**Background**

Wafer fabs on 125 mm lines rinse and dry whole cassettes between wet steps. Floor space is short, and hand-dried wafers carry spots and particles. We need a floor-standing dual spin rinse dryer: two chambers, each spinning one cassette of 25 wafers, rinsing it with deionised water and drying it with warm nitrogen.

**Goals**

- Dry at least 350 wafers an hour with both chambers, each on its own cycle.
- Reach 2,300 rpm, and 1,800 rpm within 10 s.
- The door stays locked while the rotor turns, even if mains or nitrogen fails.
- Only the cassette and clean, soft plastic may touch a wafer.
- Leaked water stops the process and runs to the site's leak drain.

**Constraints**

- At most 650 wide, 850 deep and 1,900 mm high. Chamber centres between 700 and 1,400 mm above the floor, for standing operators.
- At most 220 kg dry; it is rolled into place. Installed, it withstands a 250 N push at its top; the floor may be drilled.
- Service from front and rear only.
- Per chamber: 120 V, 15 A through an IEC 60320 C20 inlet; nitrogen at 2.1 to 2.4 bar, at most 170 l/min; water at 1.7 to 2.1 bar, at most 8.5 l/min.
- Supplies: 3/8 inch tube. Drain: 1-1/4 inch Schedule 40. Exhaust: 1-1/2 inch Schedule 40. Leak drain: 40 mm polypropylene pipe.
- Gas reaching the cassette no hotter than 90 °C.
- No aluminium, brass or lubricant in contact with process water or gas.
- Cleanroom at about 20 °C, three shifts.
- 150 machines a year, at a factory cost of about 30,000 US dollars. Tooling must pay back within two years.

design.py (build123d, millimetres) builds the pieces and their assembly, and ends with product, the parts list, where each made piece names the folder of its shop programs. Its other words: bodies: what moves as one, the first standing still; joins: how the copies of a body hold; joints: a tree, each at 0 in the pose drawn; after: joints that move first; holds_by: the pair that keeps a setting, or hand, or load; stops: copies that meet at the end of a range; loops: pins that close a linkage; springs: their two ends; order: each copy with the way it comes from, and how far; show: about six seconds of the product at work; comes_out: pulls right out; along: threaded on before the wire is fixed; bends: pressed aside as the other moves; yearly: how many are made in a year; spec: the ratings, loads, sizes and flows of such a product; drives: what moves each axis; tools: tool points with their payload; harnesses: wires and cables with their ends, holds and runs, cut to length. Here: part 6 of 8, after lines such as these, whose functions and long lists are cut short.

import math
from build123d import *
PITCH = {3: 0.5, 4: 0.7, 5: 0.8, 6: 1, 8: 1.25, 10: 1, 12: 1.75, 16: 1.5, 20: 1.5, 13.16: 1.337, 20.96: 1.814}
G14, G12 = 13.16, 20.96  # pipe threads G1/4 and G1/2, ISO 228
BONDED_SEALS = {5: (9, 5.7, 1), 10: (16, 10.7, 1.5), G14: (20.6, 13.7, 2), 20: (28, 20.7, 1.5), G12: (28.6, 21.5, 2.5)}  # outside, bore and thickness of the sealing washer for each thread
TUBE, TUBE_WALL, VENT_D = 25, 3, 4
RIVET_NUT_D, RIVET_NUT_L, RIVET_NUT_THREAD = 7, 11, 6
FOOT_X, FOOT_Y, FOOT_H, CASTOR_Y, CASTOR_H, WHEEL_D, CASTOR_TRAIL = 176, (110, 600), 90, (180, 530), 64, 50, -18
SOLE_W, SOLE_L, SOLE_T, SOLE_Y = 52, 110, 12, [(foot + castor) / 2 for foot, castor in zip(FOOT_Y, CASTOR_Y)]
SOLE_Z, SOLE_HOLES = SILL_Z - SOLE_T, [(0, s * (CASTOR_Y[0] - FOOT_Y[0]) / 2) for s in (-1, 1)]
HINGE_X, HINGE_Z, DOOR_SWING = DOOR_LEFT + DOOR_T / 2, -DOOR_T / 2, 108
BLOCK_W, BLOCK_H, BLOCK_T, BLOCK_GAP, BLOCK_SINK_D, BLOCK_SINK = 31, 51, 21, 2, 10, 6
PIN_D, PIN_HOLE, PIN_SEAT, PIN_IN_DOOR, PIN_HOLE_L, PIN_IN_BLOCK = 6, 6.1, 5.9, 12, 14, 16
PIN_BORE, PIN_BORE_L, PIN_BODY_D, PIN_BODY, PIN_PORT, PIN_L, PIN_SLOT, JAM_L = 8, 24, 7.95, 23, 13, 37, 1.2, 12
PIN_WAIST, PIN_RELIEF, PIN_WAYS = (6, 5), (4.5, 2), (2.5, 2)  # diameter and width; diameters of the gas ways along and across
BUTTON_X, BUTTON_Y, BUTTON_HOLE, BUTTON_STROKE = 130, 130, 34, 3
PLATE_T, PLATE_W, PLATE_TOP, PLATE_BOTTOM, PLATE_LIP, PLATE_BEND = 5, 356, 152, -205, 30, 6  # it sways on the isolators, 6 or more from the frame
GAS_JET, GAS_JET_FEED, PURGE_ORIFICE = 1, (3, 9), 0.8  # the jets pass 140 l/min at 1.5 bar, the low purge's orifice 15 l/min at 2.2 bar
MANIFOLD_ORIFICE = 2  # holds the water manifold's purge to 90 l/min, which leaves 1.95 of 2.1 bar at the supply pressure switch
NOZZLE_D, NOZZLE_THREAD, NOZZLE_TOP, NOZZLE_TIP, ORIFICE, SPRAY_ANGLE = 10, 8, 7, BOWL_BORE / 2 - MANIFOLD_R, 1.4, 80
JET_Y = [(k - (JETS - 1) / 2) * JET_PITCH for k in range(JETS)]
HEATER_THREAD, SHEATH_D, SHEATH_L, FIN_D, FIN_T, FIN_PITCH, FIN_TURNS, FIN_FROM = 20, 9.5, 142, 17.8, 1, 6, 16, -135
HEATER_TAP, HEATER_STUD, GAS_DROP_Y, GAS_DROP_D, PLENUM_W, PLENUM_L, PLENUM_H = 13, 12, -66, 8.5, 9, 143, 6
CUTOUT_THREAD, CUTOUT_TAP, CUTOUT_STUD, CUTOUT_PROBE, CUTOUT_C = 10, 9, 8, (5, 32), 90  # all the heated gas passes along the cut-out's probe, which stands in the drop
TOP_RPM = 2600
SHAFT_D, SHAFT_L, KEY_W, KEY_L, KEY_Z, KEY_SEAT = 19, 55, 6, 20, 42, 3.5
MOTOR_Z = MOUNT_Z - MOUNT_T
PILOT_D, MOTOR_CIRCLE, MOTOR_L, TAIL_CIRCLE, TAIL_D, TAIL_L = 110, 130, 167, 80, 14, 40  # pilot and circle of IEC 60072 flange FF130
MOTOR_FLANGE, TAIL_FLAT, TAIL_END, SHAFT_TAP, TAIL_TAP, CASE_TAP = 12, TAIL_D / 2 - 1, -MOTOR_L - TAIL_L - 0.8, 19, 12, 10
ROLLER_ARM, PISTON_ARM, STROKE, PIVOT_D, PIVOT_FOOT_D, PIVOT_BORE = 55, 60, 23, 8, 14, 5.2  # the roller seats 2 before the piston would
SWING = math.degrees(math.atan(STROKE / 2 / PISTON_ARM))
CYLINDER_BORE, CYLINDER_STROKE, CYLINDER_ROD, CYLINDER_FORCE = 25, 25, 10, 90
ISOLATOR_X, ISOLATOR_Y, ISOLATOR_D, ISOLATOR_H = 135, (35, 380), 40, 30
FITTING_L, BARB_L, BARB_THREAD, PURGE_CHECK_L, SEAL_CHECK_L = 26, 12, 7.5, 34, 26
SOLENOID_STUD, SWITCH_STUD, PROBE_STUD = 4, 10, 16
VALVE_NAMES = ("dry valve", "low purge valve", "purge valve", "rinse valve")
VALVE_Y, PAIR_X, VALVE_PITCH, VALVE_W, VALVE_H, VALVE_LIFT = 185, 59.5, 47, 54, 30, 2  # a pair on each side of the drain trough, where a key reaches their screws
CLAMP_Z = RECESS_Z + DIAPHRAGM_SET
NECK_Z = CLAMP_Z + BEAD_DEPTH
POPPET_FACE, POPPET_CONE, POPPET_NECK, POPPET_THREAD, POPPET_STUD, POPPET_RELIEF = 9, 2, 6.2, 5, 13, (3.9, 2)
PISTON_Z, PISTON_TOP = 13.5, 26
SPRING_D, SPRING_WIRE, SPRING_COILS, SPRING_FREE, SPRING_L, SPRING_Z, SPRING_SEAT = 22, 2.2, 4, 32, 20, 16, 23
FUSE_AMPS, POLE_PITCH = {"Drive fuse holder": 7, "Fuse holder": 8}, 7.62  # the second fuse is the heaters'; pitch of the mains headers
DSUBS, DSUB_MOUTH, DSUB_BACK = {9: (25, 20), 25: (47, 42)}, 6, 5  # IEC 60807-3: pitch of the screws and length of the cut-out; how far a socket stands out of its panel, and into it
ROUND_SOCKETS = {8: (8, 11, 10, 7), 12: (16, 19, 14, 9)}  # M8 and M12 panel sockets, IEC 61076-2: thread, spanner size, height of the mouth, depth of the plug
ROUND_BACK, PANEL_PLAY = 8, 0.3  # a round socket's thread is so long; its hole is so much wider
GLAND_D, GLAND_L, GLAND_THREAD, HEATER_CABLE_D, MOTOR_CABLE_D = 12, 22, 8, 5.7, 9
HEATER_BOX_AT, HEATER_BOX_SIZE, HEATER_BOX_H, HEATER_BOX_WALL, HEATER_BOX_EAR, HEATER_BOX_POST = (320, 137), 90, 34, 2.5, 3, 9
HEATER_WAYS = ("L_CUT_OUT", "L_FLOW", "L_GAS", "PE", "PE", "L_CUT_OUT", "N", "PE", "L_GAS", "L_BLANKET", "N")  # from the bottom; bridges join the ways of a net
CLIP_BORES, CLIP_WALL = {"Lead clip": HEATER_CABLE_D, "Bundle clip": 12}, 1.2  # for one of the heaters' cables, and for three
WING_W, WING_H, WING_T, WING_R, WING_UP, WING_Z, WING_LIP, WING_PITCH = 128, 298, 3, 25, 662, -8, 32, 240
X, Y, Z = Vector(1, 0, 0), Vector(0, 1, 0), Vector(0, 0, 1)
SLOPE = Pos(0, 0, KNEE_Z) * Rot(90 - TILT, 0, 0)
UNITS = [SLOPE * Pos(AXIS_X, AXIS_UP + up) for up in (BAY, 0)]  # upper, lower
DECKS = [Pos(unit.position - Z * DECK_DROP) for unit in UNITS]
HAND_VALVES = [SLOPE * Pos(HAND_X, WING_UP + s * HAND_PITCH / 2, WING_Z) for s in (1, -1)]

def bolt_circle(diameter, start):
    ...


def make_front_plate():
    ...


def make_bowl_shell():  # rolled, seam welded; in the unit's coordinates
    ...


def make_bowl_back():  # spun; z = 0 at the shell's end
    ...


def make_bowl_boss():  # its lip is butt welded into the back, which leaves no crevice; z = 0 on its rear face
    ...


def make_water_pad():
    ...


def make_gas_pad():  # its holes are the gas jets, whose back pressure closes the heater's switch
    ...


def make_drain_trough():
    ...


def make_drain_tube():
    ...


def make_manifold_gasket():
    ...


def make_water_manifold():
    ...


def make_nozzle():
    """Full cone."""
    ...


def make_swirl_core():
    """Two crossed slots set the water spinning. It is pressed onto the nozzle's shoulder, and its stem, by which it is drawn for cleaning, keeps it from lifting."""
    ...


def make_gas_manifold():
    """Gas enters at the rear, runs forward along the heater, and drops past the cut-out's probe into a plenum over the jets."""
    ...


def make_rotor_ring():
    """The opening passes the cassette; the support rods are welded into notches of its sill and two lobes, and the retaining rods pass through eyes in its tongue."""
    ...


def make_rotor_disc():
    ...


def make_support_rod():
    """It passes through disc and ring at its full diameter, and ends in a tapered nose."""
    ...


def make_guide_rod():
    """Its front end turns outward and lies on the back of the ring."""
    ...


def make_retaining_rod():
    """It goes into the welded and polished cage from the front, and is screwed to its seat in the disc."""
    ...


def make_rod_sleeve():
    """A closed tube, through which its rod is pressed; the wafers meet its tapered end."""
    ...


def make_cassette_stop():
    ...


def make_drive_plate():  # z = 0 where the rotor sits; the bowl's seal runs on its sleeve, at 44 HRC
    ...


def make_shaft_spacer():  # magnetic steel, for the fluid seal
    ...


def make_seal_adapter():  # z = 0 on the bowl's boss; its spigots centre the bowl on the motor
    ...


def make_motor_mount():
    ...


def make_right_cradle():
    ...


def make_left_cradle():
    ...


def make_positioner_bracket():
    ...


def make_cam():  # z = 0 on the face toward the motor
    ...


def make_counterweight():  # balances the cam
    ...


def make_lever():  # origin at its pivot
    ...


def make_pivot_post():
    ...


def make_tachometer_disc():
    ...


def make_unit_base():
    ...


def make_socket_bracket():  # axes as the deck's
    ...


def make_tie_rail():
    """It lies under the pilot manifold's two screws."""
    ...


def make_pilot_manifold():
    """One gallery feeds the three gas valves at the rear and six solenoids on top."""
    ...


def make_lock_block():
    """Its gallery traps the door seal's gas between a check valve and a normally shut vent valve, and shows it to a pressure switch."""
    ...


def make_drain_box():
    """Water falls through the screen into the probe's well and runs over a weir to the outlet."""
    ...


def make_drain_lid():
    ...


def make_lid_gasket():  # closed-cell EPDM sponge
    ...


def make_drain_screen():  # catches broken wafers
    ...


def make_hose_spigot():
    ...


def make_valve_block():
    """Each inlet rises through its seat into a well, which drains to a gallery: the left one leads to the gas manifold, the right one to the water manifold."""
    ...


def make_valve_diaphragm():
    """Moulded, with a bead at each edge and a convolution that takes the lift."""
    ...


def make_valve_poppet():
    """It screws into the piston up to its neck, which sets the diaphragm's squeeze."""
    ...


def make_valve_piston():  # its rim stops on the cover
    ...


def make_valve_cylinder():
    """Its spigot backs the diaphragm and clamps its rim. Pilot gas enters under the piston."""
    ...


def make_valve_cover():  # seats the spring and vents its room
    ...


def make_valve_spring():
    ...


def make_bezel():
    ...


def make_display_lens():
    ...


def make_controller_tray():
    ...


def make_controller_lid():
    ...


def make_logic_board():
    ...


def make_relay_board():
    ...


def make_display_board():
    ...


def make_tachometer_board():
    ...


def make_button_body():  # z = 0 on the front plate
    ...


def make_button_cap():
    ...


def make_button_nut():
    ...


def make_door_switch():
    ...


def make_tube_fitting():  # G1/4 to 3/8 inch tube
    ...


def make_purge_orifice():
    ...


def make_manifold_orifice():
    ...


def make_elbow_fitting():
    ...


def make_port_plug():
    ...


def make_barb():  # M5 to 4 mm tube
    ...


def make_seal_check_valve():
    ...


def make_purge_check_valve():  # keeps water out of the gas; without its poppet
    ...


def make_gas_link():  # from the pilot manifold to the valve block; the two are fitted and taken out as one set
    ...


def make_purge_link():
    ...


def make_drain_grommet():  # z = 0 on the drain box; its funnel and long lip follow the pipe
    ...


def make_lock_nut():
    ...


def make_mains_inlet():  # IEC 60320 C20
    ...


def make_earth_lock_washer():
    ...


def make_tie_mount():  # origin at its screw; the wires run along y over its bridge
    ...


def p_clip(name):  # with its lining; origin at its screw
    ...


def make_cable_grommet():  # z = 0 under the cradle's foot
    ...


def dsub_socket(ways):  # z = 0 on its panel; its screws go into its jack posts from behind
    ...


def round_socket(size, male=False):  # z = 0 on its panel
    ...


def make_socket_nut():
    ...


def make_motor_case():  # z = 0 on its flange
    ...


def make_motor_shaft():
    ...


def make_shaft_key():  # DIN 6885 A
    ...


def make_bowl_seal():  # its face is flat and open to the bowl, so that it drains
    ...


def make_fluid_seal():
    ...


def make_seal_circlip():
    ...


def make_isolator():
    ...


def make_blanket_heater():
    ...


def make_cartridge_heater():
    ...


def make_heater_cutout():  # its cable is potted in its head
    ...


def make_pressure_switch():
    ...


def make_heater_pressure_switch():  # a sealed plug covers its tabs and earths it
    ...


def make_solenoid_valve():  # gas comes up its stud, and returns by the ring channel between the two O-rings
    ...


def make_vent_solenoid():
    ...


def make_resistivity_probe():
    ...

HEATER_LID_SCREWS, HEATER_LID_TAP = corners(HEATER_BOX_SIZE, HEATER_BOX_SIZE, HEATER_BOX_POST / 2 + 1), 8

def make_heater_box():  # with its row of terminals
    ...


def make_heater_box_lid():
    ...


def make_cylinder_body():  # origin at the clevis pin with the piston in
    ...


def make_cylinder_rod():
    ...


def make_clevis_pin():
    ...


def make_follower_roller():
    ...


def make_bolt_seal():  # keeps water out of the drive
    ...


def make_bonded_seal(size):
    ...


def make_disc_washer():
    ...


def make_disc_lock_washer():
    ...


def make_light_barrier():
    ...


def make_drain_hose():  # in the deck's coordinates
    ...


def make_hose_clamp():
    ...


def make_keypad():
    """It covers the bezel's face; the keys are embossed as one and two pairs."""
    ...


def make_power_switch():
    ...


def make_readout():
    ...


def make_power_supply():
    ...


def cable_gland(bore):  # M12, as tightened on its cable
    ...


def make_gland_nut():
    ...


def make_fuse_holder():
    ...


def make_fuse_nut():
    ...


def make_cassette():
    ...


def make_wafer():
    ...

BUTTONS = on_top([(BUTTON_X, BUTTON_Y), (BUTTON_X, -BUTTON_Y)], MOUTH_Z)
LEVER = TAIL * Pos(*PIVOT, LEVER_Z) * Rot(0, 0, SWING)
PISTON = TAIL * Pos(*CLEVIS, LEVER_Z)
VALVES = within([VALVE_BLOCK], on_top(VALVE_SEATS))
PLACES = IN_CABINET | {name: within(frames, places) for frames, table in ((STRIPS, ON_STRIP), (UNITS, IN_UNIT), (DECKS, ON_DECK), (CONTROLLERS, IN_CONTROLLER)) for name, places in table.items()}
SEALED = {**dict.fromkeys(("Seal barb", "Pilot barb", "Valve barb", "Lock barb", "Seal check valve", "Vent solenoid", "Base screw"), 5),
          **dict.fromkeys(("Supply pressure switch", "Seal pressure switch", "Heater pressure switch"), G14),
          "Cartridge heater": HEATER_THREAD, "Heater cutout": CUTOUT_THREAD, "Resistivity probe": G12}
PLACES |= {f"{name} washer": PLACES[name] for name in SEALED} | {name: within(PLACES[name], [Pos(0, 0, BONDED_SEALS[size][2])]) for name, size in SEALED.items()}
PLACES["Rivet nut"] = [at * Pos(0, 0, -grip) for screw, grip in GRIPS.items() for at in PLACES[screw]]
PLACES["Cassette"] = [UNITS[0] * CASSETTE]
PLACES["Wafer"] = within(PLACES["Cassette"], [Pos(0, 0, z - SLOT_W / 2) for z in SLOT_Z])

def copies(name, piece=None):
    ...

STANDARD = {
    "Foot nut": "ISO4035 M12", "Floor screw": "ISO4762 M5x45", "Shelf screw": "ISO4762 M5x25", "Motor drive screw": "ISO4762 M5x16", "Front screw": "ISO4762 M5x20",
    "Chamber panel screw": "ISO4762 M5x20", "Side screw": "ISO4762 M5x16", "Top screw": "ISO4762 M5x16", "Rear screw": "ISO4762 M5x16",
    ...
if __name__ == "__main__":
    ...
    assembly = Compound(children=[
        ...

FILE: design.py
        *copies("Block O-ring"),  # Block O-ring
        *copies("Tail O-ring"),  # Tail O-ring
        *copies("Pin jam screw"),  # Pin jam screw
        *copies("Seal barb", make_barb()),  # Seal barb
        *copies("Seal barb washer", make_bonded_seal(5)),  # Seal barb washer
        *copies("Front plate", make_front_plate()),  # Front plate
        *copies("Button body", make_button_body()),  # Button body
        *copies("Stop button", make_button_cap()),  # Stop button
        *copies("Start button", make_button_cap()),  # Start button
        *copies("Button nut", make_button_nut()),  # Button nut
        *copies("Door switch", make_door_switch()),  # Door switch
        *copies("Front tie mount", make_tie_mount()),  # Front tie mount
        *copies("Front tie screw"),  # Front tie screw
        *copies("Bowl shell", make_bowl_shell()),  # Bowl shell
        *copies("Bowl back", make_bowl_back()),  # Bowl back
        *copies("Bowl boss", make_bowl_boss()),  # Bowl boss
        *copies("Water pad", make_water_pad()),  # Water pad
        *copies("Gas pad", make_gas_pad()),  # Gas pad
        *copies("Drain trough", make_drain_trough()),  # Drain trough
        *copies("Drain tube", make_drain_tube()),  # Drain tube
        *copies("Blanket heater", make_blanket_heater()),  # Blanket heater
        *copies("Manifold gasket", make_manifold_gasket()),  # Manifold gasket
        *copies("Water manifold", make_water_manifold()),  # Water manifold
        *copies("Manifold washer"),  # Manifold washer
        *copies("Water manifold screw"),  # Water manifold screw
        *copies("Nozzle", make_nozzle()),  # Nozzle
        *copies("Swirl core", make_swirl_core()),  # Swirl core
        *copies("Water fitting", make_tube_fitting()),  # Water fitting
        *copies("Manifold plug", make_port_plug()),  # Manifold plug
        *copies("Gas manifold", make_gas_manifold()),  # Gas manifold
        *copies("Gas manifold screw"),  # Gas manifold screw
        *copies("Cartridge heater", make_cartridge_heater()),  # Cartridge heater
        *copies("Cartridge heater washer", make_bonded_seal(HEATER_THREAD)),  # Cartridge heater washer
        *copies("Heater cutout", make_heater_cutout()),  # Heater cutout
        *copies("Heater cutout washer", make_bonded_seal(CUTOUT_THREAD)),  # Heater cutout washer
        *copies("Elbow fitting", make_elbow_fitting()),  # Elbow fitting
        *copies("Lead clip", p_clip("Lead clip")),  # Lead clip
        *copies("Lead clip screw"),  # Lead clip screw
        *copies("Rotor ring", make_rotor_ring()),  # Rotor ring
        *copies("Rotor disc", make_rotor_disc()),  # Rotor disc
        *copies("Support rod", make_support_rod()),  # Support rod
        *copies("Guide rod", make_guide_rod()),  # Guide rod
        *copies("Retaining rod", make_retaining_rod()),  # Retaining rod
        *copies("Rod screw"),  # Rod screw
        *copies("Rod sleeve", make_rod_sleeve()),  # Rod sleeve
        *copies("Cassette stop", make_cassette_stop()),  # Cassette stop
        *copies("Bolt seal", make_bolt_seal()),  # Bolt seal
        *copies("Rotor bolt"),  # Rotor bolt
        *copies("Drive plate", make_drive_plate()),  # Drive plate
        *copies("Drive pin"),  # Drive pin
        *copies("Hub O-ring"),  # Hub O-ring
        *copies("Shaft spacer", make_shaft_spacer()),  # Shaft spacer
        *copies("Shaft key", make_shaft_key()),  # Shaft key
        *copies("Bowl seal", make_bowl_seal()),  # Bowl seal
        *copies("Seal adapter", make_seal_adapter()),  # Seal adapter
        *copies("Fluid seal", make_fluid_seal()),  # Fluid seal
        *copies("Seal circlip", make_seal_circlip()),  # Seal circlip
        *copies("Motor mount", make_motor_mount()),  # Motor mount
        *copies("Rear tie mount", make_tie_mount()),  # Rear tie mount
        *copies("Rear tie screw"),  # Rear tie screw
        *copies("Bundle clip", p_clip("Bundle clip")),  # Bundle clip
        *copies("Bundle clip screw"),  # Bundle clip screw
        *copies("Bowl screw"),  # Bowl screw
        *copies("Motor case", make_motor_case()),  # Motor case
        *copies("Motor shaft", make_motor_shaft()),  # Motor shaft
        *copies("Motor screw"),  # Motor screw
        *copies("Cradle screw"),  # Cradle screw
        *copies("Tab screw"),  # Tab screw
        *copies("Tab nut"),  # Tab nut
        *copies("Positioner bracket", make_positioner_bracket()),  # Positioner bracket
        *copies("Bracket screw"),  # Bracket screw
        *copies("Counterweight", make_counterweight()),  # Counterweight
        *copies("Weight screw"),  # Weight screw
        *copies("Cam", make_cam()),  # Cam
        *copies("Cam screw"),  # Cam screw
        *copies("Lever", make_lever()),  # Lever
        *copies("Pivot post", make_pivot_post()),  # Pivot post
        *copies("Pivot washer"),  # Pivot washer
        *copies("Pivot screw"),  # Pivot screw
        *copies("Pivot nut"),  # Pivot nut
        *copies("Roller washer"),  # Roller washer
        *copies("Follower roller", make_follower_roller()),  # Follower roller
        *copies("Roller screw"),  # Roller screw
        *copies("Cylinder body", make_cylinder_body()),  # Cylinder body
        *copies("Cylinder rod", make_cylinder_rod()),  # Cylinder rod
        *copies("Clevis pin", make_clevis_pin()),  # Clevis pin
        *copies("Cylinder screw"),  # Cylinder screw
        *copies("Cylinder nut"),  # Cylinder nut
        *copies("Tachometer disc", make_tachometer_disc()),  # Tachometer disc
        *copies("Disc washer", make_disc_washer()),  # Disc washer
        *copies("Disc lock washer", make_disc_lock_washer()),  # Disc lock washer
        *copies("Disc screw"),  # Disc screw
        *copies("Tachometer standoff"),  # Tachometer standoff
        *copies("Tachometer board", make_tachometer_board()),  # Tachometer board
        *copies("Light barrier", make_light_barrier()),  # Light barrier
        *copies("Tachometer screw"),  # Tachometer screw
        *copies("Unit base", make_unit_base()),  # Unit base
        *copies("Base screw"),  # Base screw
        *copies("Base screw washer", make_bonded_seal(5)),  # Base screw washer
        *copies("Isolator", make_isolator()),  # Isolator
        *copies("Isolator screw"),  # Isolator screw
        *copies("Right cradle", make_right_cradle()),  # Right cradle
        *copies("Left cradle", make_left_cradle()),  # Left cradle
        *copies("Cradle earth stud"),  # Cradle earth stud
        *copies("Cradle lock washer", make_earth_lock_washer()),  # Cradle lock washer
        *copies("Cradle earth nut"),  # Cradle earth nut
        *copies("Cradle tie mount", make_tie_mount()),  # Cradle tie mount
        *copies("Cradle tie screw"),  # Cradle tie screw
        *copies("Cradle tie nut"),  # Cradle tie nut
        *copies("Pilot manifold", make_pilot_manifold()),  # Pilot manifold
        *copies("Tie rail", make_tie_rail()),  # Tie rail
        *copies("Pilot manifold screw"),  # Pilot manifold screw
        *copies("Solenoid valve", make_solenoid_valve()),  # Solenoid valve
        *copies("Inner solenoid O-ring"),  # Inner solenoid O-ring
        *copies("Outer solenoid O-ring"),  # Outer solenoid O-ring
        *copies("Pilot barb", make_barb()),  # Pilot barb
        *copies("Pilot barb washer", make_bonded_seal(5)),  # Pilot barb washer
        *copies("Gas inlet fitting", make_tube_fitting()),  # Gas inlet fitting
        *copies("Gas outlet fitting", make_tube_fitting()),  # Gas outlet fitting
        *copies("Purge orifice", make_purge_orifice()),  # Purge orifice
        *copies("Manifold orifice", make_manifold_orifice()),  # Manifold orifice
        *copies("Supply pressure switch", make_pressure_switch()),  # Supply pressure switch
        *copies("Supply pressure switch washer", make_bonded_seal(G14)),  # Supply pressure switch washer
        *copies("Lock block", make_lock_block()),  # Lock block
        *copies("Lock block screw"),  # Lock block screw
        *copies("Seal check valve", make_seal_check_valve()),  # Seal check valve
        *copies("Seal check valve washer", make_bonded_seal(5)),  # Seal check valve washer
        *copies("Vent solenoid", make_vent_solenoid()),  # Vent solenoid
        *copies("Vent solenoid washer", make_bonded_seal(5)),  # Vent solenoid washer
        *copies("Lock barb", make_barb()),  # Lock barb
        *copies("Lock barb washer", make_bonded_seal(5)),  # Lock barb washer
        *copies("Seal pressure switch", make_pressure_switch()),  # Seal pressure switch
        *copies("Seal pressure switch washer", make_bonded_seal(G14)),  # Seal pressure switch washer
        *copies("Valve block", make_valve_block()),  # Valve block
        *copies("Valve block screw"),  # Valve block screw
        *copies("Valve diaphragm", make_valve_diaphragm()),  # Valve diaphragm
        *copies("Valve poppet", make_valve_poppet()),  # Valve poppet
        *copies("Valve piston", make_valve_piston()),  # Valve piston
        *copies("Stem O-ring"),  # Stem O-ring
        *copies("Piston O-ring"),  # Piston O-ring
        *copies("Valve cylinder", make_valve_cylinder()),  # Valve cylinder
        *copies("Valve barb", make_barb()),  # Valve barb
        *copies("Valve barb washer", make_bonded_seal(5)),  # Valve barb washer
        *copies("Valve spring", make_valve_spring()),  # Valve spring
        *copies("Valve cover", make_valve_cover()),  # Valve cover
        *copies("Valve cover screw"),  # Valve cover screw
        *copies("Valve inlet fitting", make_tube_fitting()),  # Valve inlet fitting
        *copies("Purge check valve", make_purge_check_valve()),  # Purge check valve
        *copies("Water inlet elbow", make_elbow_fitting()),  # Water inlet elbow
        *copies("Gas link", make_gas_link()),  # Gas link
        *copies("Purge link", make_purge_link()),  # Purge link
        *copies("Valve outlet fitting", make_tube_fitting()),  # Valve outlet fitting
        *copies("Heater pressure switch", make_heater_pressure_switch()),  # Heater pressure switch
        *copies("Heater pressure switch washer", make_bonded_seal(G14)),  # Heater pressure switch washer
        *copies("Gallery plug", make_port_plug()),  # Gallery plug
        *copies("Heater box", make_heater_box()),  # Heater box
        *copies("Heater box screw"),  # Heater box screw
        *copies("Heater box nut"),  # Heater box nut
        *copies("Heater box lid", make_heater_box_lid()),  # Heater box lid
        *copies("Heater lid screw"),  # Heater lid screw
        *copies("Cable gland", cable_gland(HEATER_CABLE_D)),  # Cable gland
        *copies("Earth gland", cable_gland(3)),  # Earth gland
        *copies("Gland nut", make_gland_nut()),  # Gland nut
        *copies("Heater inlet", round_socket(12, male=True)),  # Heater inlet
        *copies("Heater inlet nut", make_lock_nut()),  # Heater inlet nut
        *copies("Cable grommet", make_cable_grommet()),  # Cable grommet
        *copies("Socket bracket", make_socket_bracket()),  # Socket bracket
        *copies("Socket bracket screw"),  # Socket bracket screw
        *copies("Unit socket", dsub_socket(25)),  # Unit socket
        *copies("Unit socket screw"),  # Unit socket screw
        *copies("Leak socket", round_socket(8)),  # Leak socket
        *copies("Beeper socket", round_socket(8)),  # Beeper socket
        *copies("Socket nut", make_socket_nut()),  # Socket nut
        *copies("Base tie mount", make_tie_mount()),  # Base tie mount
        *copies("Base tie screw"),  # Base tie screw
        *copies("Drain box", make_drain_box()),  # Drain box
        *copies("Drain box screw"),  # Drain box screw
        *copies("Drain screen", make_drain_screen()),  # Drain screen
        *copies("Lid gasket", make_lid_gasket()),  # Lid gasket
        *copies("Drain lid", make_drain_lid()),  # Drain lid
        *copies("Drain lid screw"),  # Drain lid screw
        *copies("Hose spigot", make_hose_spigot()),  # Hose spigot
        *copies("Resistivity probe", make_resistivity_probe()),  # Resistivity probe
        *copies("Resistivity probe washer", make_bonded_seal(G12)),  # Resistivity probe washer
        *copies("Drain grommet", make_drain_grommet()),  # Drain grommet
        *copies("Drain hose", make_drain_hose()),  # Drain hose
        *copies("Hose clamp", make_hose_clamp()),  # Hose clamp
        *copies("Controller tray", make_controller_tray()),  # Controller tray
        *copies("Controller lid", make_controller_lid()),  # Controller lid
        *copies("Controller lid screw"),  # Controller lid screw
        *copies("Lid nut"),  # Lid nut
        *copies("Tray earth stud"),  # Tray earth stud
        *copies("Tray lock washer", make_earth_lock_washer()),  # Tray lock washer
        *copies("Tray earth nut"),  # Tray earth nut
        *copies("Tray nut"),  # Tray nut
        *copies("Tray screw"),  # Tray screw
        *copies("Bezel", make_bezel()),  # Bezel
        *copies("Bezel screw"),  # Bezel screw
        *copies("Display lens", make_display_lens()),  # Display lens
        *copies("Keypad", make_keypad()),  # Keypad
        *copies("Power switch", make_power_switch()),  # Power switch
        *copies("Display board", make_display_board()),  # Display board
        *copies("Readout", make_readout()),  # Readout
        *copies("Display screw"),  # Display screw
        *copies("Board standoff"),  # Board standoff
        *copies("Board screw"),  # Board screw
        *copies("Chamber socket", dsub_socket(25)),  # Chamber socket
        *copies("Drive control socket", dsub_socket(9)),  # Drive control socket
        *copies("Rear socket screw"),  # Rear socket screw
        *copies("Heater outlet", round_socket(12)),  # Heater outlet
        *copies("Drive outlet", round_socket(12)),  # Drive outlet
        *copies("Outlet nut", make_lock_nut()),  # Outlet nut
        *copies("Controller inlet", make_mains_inlet()),  # Controller inlet
        *copies("Controller inlet screw"),  # Controller inlet screw
        *copies("Controller inlet nut"),  # Controller inlet nut
        *copies("Drive fuse holder", make_fuse_holder()),  # Drive fuse holder
        *copies("Fuse holder", make_fuse_holder()),  # Fuse holder
        *copies("Fuse nut", make_fuse_nut()),  # Fuse nut
        *copies("Logic board", make_logic_board()),  # Logic board
        *copies("Relay board", make_relay_board()),  # Relay board
        *copies("Power supply", make_power_supply()),  # Power supply
        *copies("Cassette", make_cassette()),  # Cassette
        *copies("Wafer", make_wafer()),  # Wafer
    ])


# ---- The pieces
WHITE, STEEL, BRIGHT, GREY, MILKY, BLACK = "#e6e4de plastic", "stainless steel", "polished stainless steel", "#74797e plastic", "#efece0 plastic", "black plastic"
MADE = [
    ("stainless steel 304", STEEL, ["Bottom rail", "Middle post", "Rear post", "Base upright", "Sloped upright", "Top upright", "Side rail", "Upper front rail", "Lower front rail", "Cross tube", "Rear bearer",
                                    "Stack bearer", "Foot plate", "Utility strip", "Valve plate", "Valve bracket", "Handle", "Counterweight", "Right cradle", "Left cradle", "Positioner bracket", "Pivot post", "Tachometer disc",
                                    "Drive rail", "Cable channel", "Anchor plate"]),
    ("stainless spring steel 301", STEEL, ["Valve spring"]),
    ("stainless steel 316L", BRIGHT, ["Front plate", "Bowl shell", "Bowl back", "Bowl boss", "Water pad", "Gas pad", "Drain trough", "Drain tube", "Gas manifold", "Rotor ring", "Rotor disc", "Support rod", "Guide rod",
                                      "Retaining rod", "Cassette stop", "Seal adapter", "Pilot manifold"]),
    ("stainless steel 17-4PH", STEEL, ["Drive plate", "Shaft spacer", "Cam", "Hollow pin"]),
    ("phosphor bronze", "bronze", ["Lever"]),
    ("aluminium 6061-T6", "aluminium", ["Unit base", "Motor mount", "Lock block"]),
    ("aluminium 5052-H32", "aluminium", ["Controller tray", "Controller lid"]),
    ("PP", WHITE, ["Base panel", "Chamber panel", "Controller panel", "Right panel", "Left panel", "Top panel", "Rear base panel", "Rear lower panel", "Rear upper panel", "Floor", "Shelf", "Controller shelf",
                   "Card pocket", "Door", "Feed plug", "Upper hinge block", "Lower hinge block", "Drain screen", "Magnet plug", "Tray drain", "Hose stand"]),
    ("PP", "#3c9628 plastic", ["Status card"]),
    ("PVC", GREY, ["Drain box", "Drain lid", "Hose spigot", "Upper branch pipe", "Lower branch pipe", "Riser pipe", "Tail pipe", "Vent pipe", "Drain stub", "Exhaust stub"]),
    ("PVDF", MILKY, ["Water manifold", "Nozzle", "Swirl core", "Valve block", "Valve cylinder"]),
    ("PCTFE", MILKY, ["Valve poppet"]),
    ("acetal (POM)", "white plastic", ["Valve piston", "Valve cover"]),
    ("PTFE", "white plastic", ["Rod sleeve"]),
    ("acrylic", "clear", ["Window"]),
    ("acrylic", "#4a0c0c plastic", ["Display lens"]),
    ("ABS V0", BLACK, ["Bezel"]),
    ("rubber FKM", "white rubber", ["Valve diaphragm"]),
    ("silicone", "white rubber", ["Manifold gasket"]),
    ("foam", "black rubber", ["Lid gasket"]),
    ("FR4", "green plastic", ["Logic board", "Relay board", "Display board", "Tachometer board"]),
    ("stainless steel 304", STEEL, ["Rack bearer", "Crossing bar", "Socket bracket", "Tie rail", "Cable spine"]),
]


def thread(male, size, start, end, pitch=None):
    start, end = [list(v) if isinstance(v, tuple) else [0, 0, v] for v in (start, end)]
    return {"male": male, "d": size, "pitch": pitch or PITCH[size], "from": start, "to": end}


def buy(name, material, finish, grams, *threads, **more):
    return {"bought": name, "material": material, "finish": finish, "grams": grams, **({"threads": list(threads)} if threads else {}), **more}


def dsub(gender, ways):
    posts = [s * DSUBS[ways][0] / 2 for s in (-1, 1)]
    return buy(f"D-sub panel connector, {ways} ways, {gender}, solder cups, with jack posts, 125 V 5 A", "brass C360", "nickel", 4 + ways // 3, *[thread(False, 3, (x, 0, 0), (x, 0, DSUB_MOUTH)) for x in posts])


def round_panel(kind, size, grams):
    return buy(f"panel connector {kind}, IP67, with leads", "brass C360", "nickel", grams, thread(True, ROUND_SOCKETS[size][0], 0, -ROUND_BACK, {8: 1, 12: 1.5}[size]))


SS = "stainless steel 316"
CASTOR, HAND_VALVE, BUTTON = "swivel castor 50 mm with M12 stem and locking patch, 70 kg", "panel ball valve for 3/8 inch tube, PTFE seats", "momentary push button 22 mm, one make and one break contact, 24 V, tabs 2.8"
MOTOR, CYLINDER = "brushless motor 375 W 2800 rpm 1.3 Nm, square flange, two shaft ends to order, Hall sensors, 9-pin M17 socket", f"compact air cylinder {CYLINDER_BORE} x {CYLINDER_STROKE} with clevis, spring return"
FITTING = buy("PFA tube fitting G1/4 to 3/8 inch, self-sealing", "PFA", MILKY, 11, thread(True, G14, 0, -8))
PLUG = buy("PFA plug G1/4, self-sealing", "PFA", MILKY, 5, thread(True, G14, 0, -8))
BARB = buy("barb M5 for 4 mm tube", SS, STEEL, 2, thread(True, 5, 0, -BARB_THREAD))
LOCK_NUT = buy("lock nut M16x1.5", SS, STEEL, 6, thread(False, 16, 0, 5))
PANEL_NUT = buy("panel nut M22x1", "PA6", BLACK, 2, thread(False, 22, 0, 6, 1))
LOCK_WASHER = buy("serrated lock washer DIN 6798 A 4.3", SS, STEEL, 0.2)
INLET, TIE_MOUNT = buy("mains inlet IEC 60320 C20, 250 V 16 A, tabs 6.3", "PA6 V0", BLACK, 22), buy("screw-on cable tie mount M4, heat-stabilised, 125 C", "PA6", BLACK, 1)
SEAL_GRAMS = {5: 0.3, 10: 1.1, G14: 2.4, 20: 2.8, G12: 4.6}
BOUGHT = {
    "Screw cap": buy("screw cover cap 12 mm", "LDPE", WHITE, 0.6),
    "Rivet nut": buy("knurled rivet nut M5 with flush rim, for a wall of 3", SS, STEEL, 1.6, thread(False, 5, RIVET_NUT_THREAD - RIVET_NUT_L, -RIVET_NUT_L)),
    "Levelling foot": buy("levelling foot M12 x 70, pad 36", SS, STEEL, 135, thread(True, 12, 18, FOOT_H)),
    "Castor fork": buy(CASTOR, SS, STEEL, 150, thread(True, 12, 0, 15)),
    "Castor wheel": buy(CASTOR, "PA6", BLACK, 45),
    "Motor drive": buy("brushless motor drive 120 V 500 W with enable input, braking resistor, power-off dynamic brake, coded pluggable terminals and screen plate", "aluminium 6063-T6", "dark grey paint", 1500),
    **dict.fromkeys(("Front tie mount", "Rear tie mount", "Base tie mount", "Cradle tie mount"), TIE_MOUNT),
    "Hand valve body": buy(HAND_VALVE, SS, STEEL, 300, thread(True, 20, -WING_T, 9, 1)),
    "Hand valve plug": buy(HAND_VALVE, SS, STEEL, 35),
    "Valve handle": buy("pointer handle for the ball valve", "PA6", BLACK, 18),
    "Valve nut": buy("panel nut M20x1", SS, STEEL, 11, thread(False, 20, 0, 5, 1)),
    "Valve link": buy("PFA tube 3/8 inch", "PFA", MILKY, 2.5),
    "Nitrogen tee": buy("union tee for 3/8 inch tube", SS, STEEL, 75),
    "Pipe tee": buy("PVC tee 1-1/4 inch Schedule 40", "PVC", GREY, 140),
    "Drain trap": buy("PVC P-trap 1-1/4 inch Schedule 40", "PVC", GREY, 260),
    "Exhaust elbow": buy("PVC reducing elbow 1-1/2 x 1-1/4 inch Schedule 40", "PVC", GREY, 105),
    "Pipe strap": buy("two-hole pipe clip 1-1/4 inch", "stainless steel 304", STEEL, 40),
    "Nitrogen filter": buy("bulkhead gas filter 0.05 micron for 3/8 inch tube, losing at most 0.15 bar at 140 l/min", SS, STEEL, 210, thread(True, 16, 0, 10)),
    "Bulkhead union": buy("PFA bulkhead union for 3/8 inch tube", "PFA", MILKY, 18, thread(True, 16, 0, 10)),
    "Bulkhead nut": LOCK_NUT,
    "Mains inlet": INLET,
    "Earth lock washer": LOCK_WASHER,
    "Cradle lock washer": LOCK_WASHER,
    "Bolt seal": buy("bonded sealing washer M8 with an FKM lip", SS, STEEL, 0.7),
    "Disc washer": buy("large washer 5.3 x 20", SS, STEEL, 3),
    "Disc lock washer": buy("serrated lock washer DIN 6798 A 5.3", SS, STEEL, 0.3),
    "Hinge pin": buy("hardened dowel pin ISO 8734 6 x 30", "stainless steel 420", STEEL, 6.5),
    "Seal barb": BARB,
    "Door seal": buy("inflatable seal, folded profile 12 x 7.5, endless, with stem", "rubber FKM", "white rubber", 57),
    "Button body": buy(BUTTON, "PA6", "aluminium", 28, thread(True, 22, 0, -16, 1)),
    "Stop button": buy(BUTTON, "PC", "#c0281e plastic", 3),
    "Start button": buy(BUTTON, "PC", "#14784f plastic", 3),
    "Button nut": PANEL_NUT,
    "Beeper": buy("panel piezo beeper 22 mm, 24 V 15 mA, 85 dB, tabs 2.8", "PC", BLACK, 12, thread(True, 22, 0, -12, 1)),
    "Beeper nut": PANEL_NUT,
    "Door switch": buy("reed interlock switch M8x1, two contacts in series, 24 V 1 A, 3-pin M8 plug", SS, STEEL, 10, thread(True, 8, 0, -PLATE_T, 1)),
    "Blanket heater": buy("silicone blanket heater 120 V 290 W with thermostat 82 C, thermal cut-out and silicone cable", "silicone", "#a8382a rubber", 110),
    "Water fitting": FITTING,
    "Manifold plug": PLUG,
    "Cartridge heater": buy("screw-in cartridge heater with spiral fin, 120 V 160 W with thermostat and earthed silicone cable", SS, STEEL, 130, thread(True, HEATER_THREAD, 0, -HEATER_STUD)),
    "Heater cutout": buy(f"screw-in immersion thermal cut-out {CUTOUT_C} C, self-holding, 120 V 10 A, M10x1, with potted silicone cable", SS, STEEL, 18, thread(True, CUTOUT_THREAD, 0, -CUTOUT_STUD)),
    **{name: buy(f"P-clip {bore:.0f} mm, M4, with silicone lining, 200 C", SS, STEEL, 3) for name, bore in CLIP_BORES.items()},
    "Elbow fitting": buy("elbow fitting G1/4 to 3/8 inch, self-sealing", SS, STEEL, 55, thread(True, G14, 0, -8)),
    "Shaft key": buy("parallel key DIN 6885 A 6 x 6 x 20", SS, STEEL, 5),
    "Bowl seal": buy("dry-running PTFE shaft seal 30 x 47 x 7 with a flush face", "PTFE", "white plastic", 12),
    "Fluid seal": buy("magnetic-fluid shaft seal 30 x 55 x 12", "stainless steel 430", STEEL, 140),
    "Seal circlip": buy("circlip DIN 472 55 x 2", "stainless spring steel 301", STEEL, 8, flexible=True),
    "Motor case": buy(MOTOR, "aluminium 6061-T6", "black paint", 4300, *[thread(False, 5, (x, y, -MOTOR_L), (x, y, CASE_TAP - MOTOR_L)) for x, y in bolt_circle(TAIL_CIRCLE, 45)]),
    "Motor shaft": buy(MOTOR, "stainless steel 420", STEEL, 1900, thread(False, 8, SHAFT_L, SHAFT_L - SHAFT_TAP), thread(False, 5, TAIL_END, TAIL_END + TAIL_TAP)),
    "Follower roller": {"bought": "BEARING 625"},
    "Cylinder body": buy(CYLINDER, "aluminium 6063-T6", "aluminium", 95),
    "Cylinder rod": buy(CYLINDER, "stainless steel 303", STEEL, 35),
    "Clevis pin": buy("coiled spring pin ISO 8750 4 x 12", "stainless steel 420", STEEL, 0.8),
    "Light barrier": buy("slotted light barrier, slot 5 wide and 12 deep, 5 V", "PC", BLACK, 1),
    "Isolator": buy("rubber vibration isolator 40 x 30, M8 stud and M8 socket", "rubber NR", "black rubber", 85, thread(True, 8, 0, -9), thread(False, 8, ISOLATOR_H, ISOLATOR_H - 10)),
    "Solenoid valve": buy("3-way manifold solenoid valve 24 V 0.7 W, its coil turns to any side, JST XA socket", SS, STEEL, 55, thread(True, 5, 0, -SOLENOID_STUD)),
    "Pilot barb": BARB,
    "Gas inlet fitting": FITTING,
    "Gas outlet fitting": FITTING,

    **{name: FITTING | {"bought": f"PFA orifice fitting G1/4 to 3/8 inch, self-sealing, bore {bore}"} for name, bore in (("Purge orifice", PURGE_ORIFICE), ("Manifold orifice", MANIFOLD_ORIFICE))},
    **{f"{name} washer": buy("bonded sealing washer {1} x {0} x {2} with an FKM lip".format(*BONDED_SEALS[size]), SS, STEEL, SEAL_GRAMS[size]) for name, size in SEALED.items()},
    "Supply pressure switch": buy("pressure switch 1.7 bar G1/4, 24 V, tabs 6.3", SS, BLACK, 45, thread(True, G14, 0, -SWITCH_STUD)),
    "Seal pressure switch": buy("pressure switch 1.4 bar G1/4, 24 V, tabs 6.3", SS, BLACK, 45, thread(True, G14, 0, -SWITCH_STUD)),
    "Heater pressure switch": buy("pressure switch 0.55 bar G1/4, 120 V 5 A, with earthed IP65 plug and cable", SS, BLACK, 60, thread(True, G14, 0, -SWITCH_STUD)),
    "Valve barb": BARB,
    "Valve inlet fitting": FITTING,
    "Valve outlet fitting": FITTING,
    "Gallery plug": PLUG,
    "Unit socket": dsub("male", 25),
    "Leak socket": round_panel("M8, 4 poles, female, 30 V 4 A", 8, 7),
    "Beeper socket": round_panel("M8, 3 poles, female, 50 V 4 A", 8, 7),
    "Socket nut": buy("lock nut M8x1", SS, STEEL, 1.3, thread(False, 8, 0, 3, 1)),
    "Heater box": buy(f"junction box IP66 90 x 90, drilled, with {len(HEATER_WAYS)} push-in through terminals and their bridges, 300 V 20 A", "PC V0", GREY, 120,
                      *[thread(False, 3, (x, y, HEATER_BOX_H), (x, y, HEATER_BOX_H - HEATER_LID_TAP)) for x, y in HEATER_LID_SCREWS]),
    "Heater box lid": buy("lid of the junction box, with gasket", "PC V0", GREY, 24),
    **{name: buy(f"cable gland M12x1.5 IP68 for {size} mm", "PA6 V0", BLACK, 4, thread(True, GLAND_D, 0, -GLAND_THREAD, 1.5)) for name, size in (("Cable gland", "3.5 to 7"), ("Earth gland", "2 to 5"))},
    "Gland nut": buy("lock nut M12x1.5", "PA6 V0", BLACK, 1, thread(False, GLAND_D, 0, 4, 1.5)),
    "Heater inlet": round_panel("M12 power, K-coded, male, 630 V 12 A", 12, 22),
    "Heater inlet nut": LOCK_NUT,
    "Cable grommet": buy("push-in cable grommet, bore 8, for a hole of 12 in a sheet of 3", "rubber EPDM", "black rubber", 0.8),
    "Purge check valve": buy("PFA check valve G1/4 to 3/8 inch, self-sealing, opens at 0.05 bar", "PFA", MILKY, 18, thread(True, G14, 0, -8)),
    "Water inlet elbow": buy("PFA elbow fitting G1/4 to 3/8 inch, self-sealing", "PFA", MILKY, 16, thread(True, G14, 0, -8)),
    "Gas link": buy("PFA tube 3/8 inch, 40 long", "PFA", MILKY, 3.4),
    "Purge link": buy("PFA tube 3/8 inch, 32 long", "PFA", MILKY, 2.7),
    "Seal check valve": buy("check valve M5 with barb for 4 mm tube, soft seat", SS, STEEL, 11, thread(True, 5, 0, -BARB_THREAD)),
    "Vent solenoid": buy("2-way solenoid vent valve, normally shut, with hand override, 24 V 0.7 W, JST XA socket", "brass C360", "nickel", 55, thread(True, 5, 0, -BARB_THREAD)),
    "Lock barb": BARB,
    "Leak outlet": buy("PP welding bend 90 degrees with long legs, 40 x 2.3", "PP", WHITE, 41),
    "Upper leak hose": buy("EPDM drain hose 40 bore, 835 long", "rubber EPDM", "black rubber", 390),
    "Lower leak hose": buy("EPDM drain hose 40 bore, 325 long", "rubber EPDM", "black rubber", 150),
    **{name: buy("worm-drive hose clip 32 to 50", "stainless steel 304", STEEL, 17) for name in ("Leak hose clamp", "Stand hose clamp")},
    "Leak sensor": buy("optical leak sensor IP67 with holder, 24 V 20 mA, relay contact 2 A that opens when wet, cable with M8 plug", "PP", GREY, 25),
    "Drain grommet": buy("push-fit pipe grommet with lip, 1-1/4 inch pipe in a bore of 56", "rubber EPDM", "black rubber", 12),
    "Resistivity probe": buy("resistivity probe G1/2, cell constant 0.01, with thermistor and 4-pin M12 plug", "titanium grade 2", STEEL, 90, thread(True, G12, 0, -PROBE_STUD)),
    "Drain hose": buy("silicone hose 1 inch bore", "silicone", "white rubber", 25),
    "Hose clamp": buy("worm-drive hose clip 25 to 40", "stainless steel 304", STEEL, 14),
    "Tray lock washer": LOCK_WASHER,
    "Keypad": buy("membrane keypad, 5 keys, with a 6-way tail", "PET", "#1c1416 plastic", 5),
    "Power switch": buy("rocker switch 19 x 13, 125 V 15 A, tabs 4.8", "PA6 V0", "#b02418 plastic", 5),
    "Readout": buy("red LED display, 4 characters of 14 segments, common anodes, 5 V", "PC", "#e02020 plastic", 7),
    "Power supply": buy("open-frame power supply 4 x 2 inch, 120 V to 24 V, 40 W, JST VH headers, earthed by its standoffs", "FR4", "dark grey plastic", 150),
    "Chamber socket": dsub("female", 25),
    "Drive control socket": dsub("female", 9),
    "Heater outlet": round_panel("M12 power, K-coded, female, 630 V 12 A", 12, 22),
    "Drive outlet": round_panel("M12 power, S-coded, female, 630 V 12 A", 12, 22),
    "Controller inlet": INLET,
    "Outlet nut": LOCK_NUT,
    **{name: buy(f"panel fuse holder with slow fuse {amps} A 250 V, tabs 4.8", "PBT-GF30 V0", BLACK, 9, thread(True, 12, 0, -10, 1)) for name, amps in FUSE_AMPS.items()},
    "Fuse nut": buy("panel nut M12x1", "PA6", BLACK, 0.5, thread(False, 12, 0, 3, 1)),
    "Cassette": buy("cassette for 25 wafers of 125 mm", "PP ESD", BLACK, 290, prop=True),
    "Wafer": buy("silicon wafer 125 mm", "silicon", "#4c5058 plastic", 17.7, prop=True),
}
PIECES = {name: {"folder": name.lower().replace(" ", "_"), "material": material, "finish": finish} for material, finish, names in MADE for name in names}
PIECES |= BOUGHT | {name: {"bought": size} | ({"material": "rubber FKM"} if "ORING" in size else {} if "MAGNET" in size else {"material": SS, "finish": STEEL}) for name, size in STANDARD.items()}
for name in ("Rotor bolt", "Rod screw", "Cam screw", "Weight screw", "Roller screw", "Bracket screw", "Motor screw", "Bowl screw", "Cradle screw", "Tab screw", "Isolator screw", "Hinge screw",
             "Handle screw", "Water manifold screw", "Gas manifold screw", "Tachometer screw", "Heater box screw",
             "Front tie screw", "Rear tie screw", "Cradle tie screw", "Lead clip screw", "Bundle clip screw"):  # these turn or shake with the rotor
    PIECES[name]["bought"] += " with locking patch"
for name in ("Tab nut", "Valve plate nut", "Heater box nut", "Cradle tie nut", "Earth stud", "Cradle earth stud", "Tachometer standoff"):  # harder than the stainless sheet that they are pressed into
    PIECES[name]["material"] = "stainless steel 17-4PH"
PIECES["Nozzle"]["threads"] = [thread(True, NOZZLE_THREAD, 2, NOZZLE_TOP)]
PIECES["Water manifold"]["threads"] = [thread(False, NOZZLE_THREAD, (0, y, 0), (0, y, 8)) for y in JET_Y]
PIECES["Hollow pin"]["threads"] = [thread(True, PIN_D, -PIN_BODY - PIN_RELIEF[1], -PIN_L)]
PIECES["Lower hinge block"]["threads"] = [thread(False, PIN_D, (0, BLOCK_H / 2 - PIN_BORE_L, HINGE_Z), (0, -BLOCK_H / 2, HINGE_Z))]
PIECES["Foot plate"]["threads"] = PIECES["Anchor plate"]["threads"] = [thread(False, 12, (x, y, 0), (x, y, SOLE_T)) for x, y in SOLE_HOLES]
PIECES["Valve poppet"]["threads"] = [thread(True, POPPET_THREAD, NECK_Z + POPPET_RELIEF[1], CLAMP_Z + POPPET_STUD)]
PIECES["Valve piston"]["threads"] = [thread(False, POPPET_THREAD, NECK_Z, CLAMP_Z + POPPET_STUD + 1)]


# ---- Copies by name. Chamber 0 is the upper, 1 the lower; in the frame, 0 is the left side and 1 the right
LEVELS = ("upper", "lower")


def every(*names):
    return [f"{name}-{n + 1}" for name in names for n in range(len(PLACES[name]))]


def half(items, k):
    return items[k * len(items) // 2:(k + 1) * len(items) // 2]


def of(k, *names):
    return [copy for name in names for copy in half(every(name), k)]


def of_valve(k, n, *names):
    """Of one of a chamber's four process valves."""
    return [copy for name in names for copy in half(half(of(k, name), n // 2), n % 2)]


def point(frame, *at):
    return list((frame * Pos(*at)).position)


def way(frame, direction):
    return list((frame * Pos(direction)).position - frame.position)


BRANCH_PIPES, LEAK_HOSES = every("Upper branch pipe", "Lower branch pipe"), every("Upper leak hose", "Lower leak hose")
UP, DOWN, LEFT, RIGHT, FRONT, REAR = (list(v) for v in (Z, -Z, -X, X, -Y, Y))
OUT, BACK, UPHILL, DOWNHILL = (way(SLOPE, v) for v in (Z, -Z, Y, -Y))


# ---- What moves
def chamber_bodies(k):
    bodies = {"door": of(k, "Door", "Window", "Window screw", "Door seal", "Feed O-ring", "Feed plug", "Door magnet", "Magnet plug", "Handle", "Handle screw"),
              "rotor": of(k, "Rotor disc", "Rotor ring", "Support rod", "Guide rod", "Retaining rod", "Rod screw", "Rod sleeve", "Cassette stop", "Bolt seal", "Rotor bolt", "Drive plate", "Drive pin", "Hub O-ring",
                          "Shaft spacer", "Shaft key", "Motor shaft", "Cam", "Cam screw", "Tachometer disc", "Disc washer", "Disc lock washer",
                          "Disc screw", "Counterweight", "Weight screw"),
              "positioner": of(k, "Cylinder rod", "Clevis pin"),
              "lever": of(k, "Lever", "Roller washer", "Follower roller", "Roller screw"),
              "stop": of(k, "Stop button"),
              "start": of(k, "Start button"),
              "hand valve": of(k, "Hand valve plug", "Valve handle")}
    bodies |= {name: of_valve(k, n, "Valve piston", "Valve poppet", "Stem O-ring", "Piston O-ring") for n, name in enumerate(VALVE_NAMES)}
    return {f"{LEVELS[k]} {name}": members for name, members in bodies.items()}


def chamber_joints(k):
    def joint(name, kind, at, axis, **more):
        return {"name": f"{LEVELS[k]} {name}", "type": kind, "on": "frame", "moves": f"{LEVELS[k]} {name}", "at": at, "axis": axis, **more}

    unit = UNITS[k]
    return [joint("rotor", "hinge", point(unit, 0, 0, MOTOR_Z), OUT),
            joint("door", "hinge", point(unit, HINGE_X, 0, HINGE_Z), DOWNHILL, range=[0, DOOR_SWING], holds_by="hand"),  # its weight keeps it shut or fully open, the swollen seal locks it
            joint("positioner", "slide", point(unit * PISTON, 0, 0, 0), UPHILL, range=[0, STROKE]),
            joint("lever", "hinge", point(unit * LEVER, 0, 0, 0), BACK, range=[0, 2 * SWING]),
            joint("hand valve", "hinge", point(HAND_VALVES[k], 0, 0, 0), BACK, range=[0, 90], holds_by=of(k, "Hand valve body", "Hand valve plug")),  # stops and seats are inside the valve
            *[joint(name, "slide", point(unit * at, 0, 0, 0), BACK, range=[0, BUTTON_STROKE], holds_by=[body, cap])
              for name, at, body, cap in zip(("stop", "start"), BUTTONS, of(k, "Button body"), of(k, "Stop button", "Start button"))],
            *[joint(name, "slide", point(DECKS[k] * at, 0, 0, PISTON_Z), UP, range=[0, VALVE_LIFT]) for name, at in zip(VALVE_NAMES, VALVES)]]


def chamber_stops(k):
    stops = [("door", DOOR_SWING, of(k, "Door", "Chamber panel")), ("door", 0, of(k, "Door", "Front plate"))]
    stops += [("positioner", 0, of(k, "Cylinder rod", "Cylinder body")), ("positioner", STROKE, of(k, "Follower roller", "Cam"))]
    stops += [(name, at, [cap, body]) for name, body, cap in zip(("stop", "start"), of(k, "Button body"), of(k, "Stop button", "Start button")) for at in (0, BUTTON_STROKE)]
    for n, name in enumerate(VALVE_NAMES):
        stops += [(name, 0, of_valve(k, n, "Valve poppet") + of(k, "Valve block")), (name, VALVE_LIFT, of_valve(k, n, "Valve piston", "Valve cover"))]
    return [{"joint": f"{LEVELS[k]} {name}", "at": at, "between": pair} for name, at, pair in stops]


def chamber_drives(k):
    """The motor drives the rotor directly. At 2.1 bar, less their springs, the positioner's piston gives 90 N, which turns the rotor and holds it upright with 0.37 N m or more; a valve's, less its drag too, gives 44 N shut and 31 N open."""
    return [{"joint": f"{LEVELS[k]} rotor", "by": of(k, "Motor case", "Motor shaft"), "rated": 1.3, "peak": 3.9, "speed": TOP_RPM * 6, "brake": False},
            {"joint": f"{LEVELS[k]} positioner", "by": of(k, "Cylinder body", "Cylinder rod"), "rated": CYLINDER_FORCE, "peak": 105, "speed": 50, "brake": False},
            *[{"joint": f"{LEVELS[k]} {name}", "by": of_valve(k, n, "Valve cylinder", "Valve piston"), "rated": 31, "peak": 44, "speed": 25, "brake": False}
              for n, name in enumerate(VALVE_NAMES)]]


def chamber_springs(k):
    return [{"copy": spring, "from": [f"{LEVELS[k]} {name}", point(DECKS[k] * at, 0, 0, SPRING_Z)], "to": ["frame", point(DECKS[k] * at, 0, 0, SPRING_Z + SPRING_L)]}
            for name, at, spring in zip(VALVE_NAMES, VALVES, of(k, "Valve spring"))]


# ---- Joins
def joined(kind, these, those):
    return [[a, b, kind] for a in these for b in those]


def frame_joins(k):  # TIG welds
    cross, rails = every("Cross tube"), of(k, "Side rail", "Drive rail")
    return (joined("weld", of(k, "Bottom rail"), of(k, "Foot plate", "Anchor plate", "Base upright", "Middle post", "Rear post") + cross[:2])
            + joined("weld", of(k, "Anchor plate"), cross[1:2])
            + joined("weld", of(k, "Sloped upright"), of(k, "Base upright", "Top upright", "Upper front rail", "Lower front rail"))
            + joined("weld", of(k, "Middle post"), of(k, "Top upright", "Upper front rail", "Lower front rail") + rails + cross[4:7])
            + joined("weld", of(k, "Rear post"), rails + cross[7:] + every("Stack bearer", "Rack bearer"))
            + [[a, b, "weld"] for a, b in zip(of(k, "Upper front rail", "Lower front rail") + rails[::2], cross[2:4] + every("Rear bearer"))])


def tube_under(place):
    """The tube of the frame in whose wall a rivet nut sits."""
    middle = (place * Pos(0, 0, -TUBE / 2)).position
    names = ("Middle post", "Rear post", "Base upright", "Sloped upright", "Top upright", "Drive rail", "Cross tube", "Rear bearer", "Stack bearer", "Rack bearer")
    return next(copy for name in names for copy, tube in zip(every(name), PLACES[name]) if (middle - tube.position).cross(Vector(way(tube, Z))).length < 0.01)


def chamber_joins(k):
    branch, pocket = [BRANCH_PIPES[k]], of(k, "Card pocket")
    outlets = of(k, "Gas outlet fitting", "Purge orifice", "Manifold orifice")
    return (joined("weld", of(k, "Bowl shell"), of(k, "Front plate", "Bowl back", "Water pad", "Gas pad", "Drain trough"))  # TIG
            + joined("weld", of(k, "Bowl back"), of(k, "Bowl boss")) + joined("weld", of(k, "Drain trough"), of(k, "Drain tube"))
            + joined("weld", of(k, "Rotor disc", "Rotor ring"), of(k, "Support rod", "Guide rod"))
            + joined("weld", of(k, "Rotor disc"), of(k, "Cassette stop"))
            + joined("weld", pocket, ["Controller panel-1"]) + joined("weld", of(k, "Feed plug", "Magnet plug"), of(k, "Door"))  # hot gas
            + joined("weld", of(k, "Tray drain"), of(k, "Shelf")) + joined("weld", of(k, "Hose stand"), ["Floor-1"])
            + [[a, b, "press"] for a, b in zip(of(k, "Rod sleeve"), of(k, "Retaining rod"))]
            + [[a, b, "press"] for a, b in zip(of(k, "Swirl core"), of(k, "Nozzle"))]
            + joined("press", of(k, "Drive pin"), of(k, "Drive plate"))
            + joined("press", half(of(k, "Tab nut"), 0) + of(k, "Cradle earth stud", "Heater box nut", "Cradle tie nut"), of(k, "Left cradle"))
            + joined("snap", of(k, "Cable grommet"), of(k, "Left cradle")) + joined("press", of(k, "Earth stud"), of(k, "Utility strip"))
            + joined("press", half(of(k, "Tab nut"), 1), of(k, "Right cradle"))
            + [[*of(k, a, b), "press"] for a, b in (("Hinge pin", "Upper hinge block"), ("Bowl seal", "Bowl boss"), ("Fluid seal", "Seal adapter"),
                                                    ("Clevis pin", "Cylinder rod"), ("Valve handle", "Hand valve plug"))]  # the handle has its own set screw
            + joined("press", of(k, "Tachometer standoff"), of(k, "Positioner bracket"))
            + joined("press", of(k, "Board standoff", "Tray nut", "Lid nut", "Tray earth stud", "Controller inlet nut"), of(k, "Controller tray"))
            + joined("glue", of(k, "Blanket heater"), of(k, "Bowl shell"))
            + joined("glue", of(k, "Keypad", "Display lens"), of(k, "Bezel"))
            + joined("glue", of(k, "Hose spigot"), of(k, "Drain box"))  # solvent cement
            + joined("glue", of(k, "Pipe tee"), branch + ["Riser pipe-1", ("Vent pipe-1", "Tail pipe-1")[k]])
            + joined("solder", of(k, "Readout"), of(k, "Display board"))
            + joined("solder", of(k, "Light barrier"), of(k, "Tachometer board"))
            + joined("snap", of(k, "Power switch"), of(k, "Bezel")) + joined("snap", of(k, "Seal circlip"), of(k, "Seal adapter"))
            + joined("crimp", of(k, "Valve link"), of(k, "Hand valve body") + ["Nitrogen tee-1"])  # by the ferrules of compression fittings
            + [[link, fitting, "crimp"] for link, *ends in zip(of(k, "Gas link", "Purge link"), outlets, of(k, "Valve inlet fitting", "Purge check valve")) for fitting in ends]
            + joined("press", of(k, "Drain grommet"), of(k, "Drain box"))
            + joined("clamp", of(k, "Hose clamp"), of(k, "Drain hose"))
            + joined("press", [LEAK_HOSES[k]], of(k, "Tray drain", "Hose stand")) + joined("clamp", of(k, "Leak hose clamp", "Stand hose clamp"), [LEAK_HOSES[k]])
            + joined("clamp", of(k, "Pipe strap"), [("Riser pipe-1", "Tail pipe-1")[k]])
            + joined("rests", of(k, "Drain screen"), of(k, "Drain box"))
            + joined("rests", of(k, "Status card"), pocket))


JOINS = ([join for k in (0, 1) for join in frame_joins(k) + chamber_joins(k)]
         + [[copy, tube_under(at), "crimp"] for copy, at in zip(every("Rivet nut"), PLACES["Rivet nut"])]
         + joined("weld", ["Leak outlet-1"], ["Floor-1"])
         + joined("press", every("Valve plate nut"), ["Valve bracket-1"])
         + joined("glue", ["Exhaust elbow-1"], every("Vent pipe", "Exhaust stub"))
         + joined("glue", ["Drain trap-1"], every("Tail pipe", "Drain stub"))
         + [[cap, panel, "press"] for cap, panel in zip(every("Screw cap"), ["Base panel-1"] * 2 + ["Controller panel-1"] + ["Chamber panel-2"] * 2)]
         + joined("rests", every("Wafer"), ["Cassette-1"]))


# ---- Order of assembly
def put(members, source=None, travel=60, **more):
    return {"put": members, **({"from": source, "travel": travel} if source else {}), **more}


def built(name, steps, source=None, travel=60, **more):
    """A group that is built aside, and then put in."""
    return [{"group": name, "steps": steps}, put([f"@{name}"], source, travel, **more)]


def sealed(step, source, name):
    """The two steps of a piece that stands on a bonded washer."""
    return [step(source, f"{name} washer"), step(source, name)]


def side_frame(k):
    side = (LEFT, RIGHT)[k]
    return [put(of(k, "Bottom rail")), put(of(k, "Foot plate", "Anchor plate"), DOWN), put(of(k, "Base upright", "Middle post", "Rear post"), UP), put(of(k, "Side rail", "Drive rail"), side), put(of(k, "Sloped upright"), side),
            put(of(k, "Upper front rail", "Lower front rail"), side), put(of(k, "Top upright"), UP)]
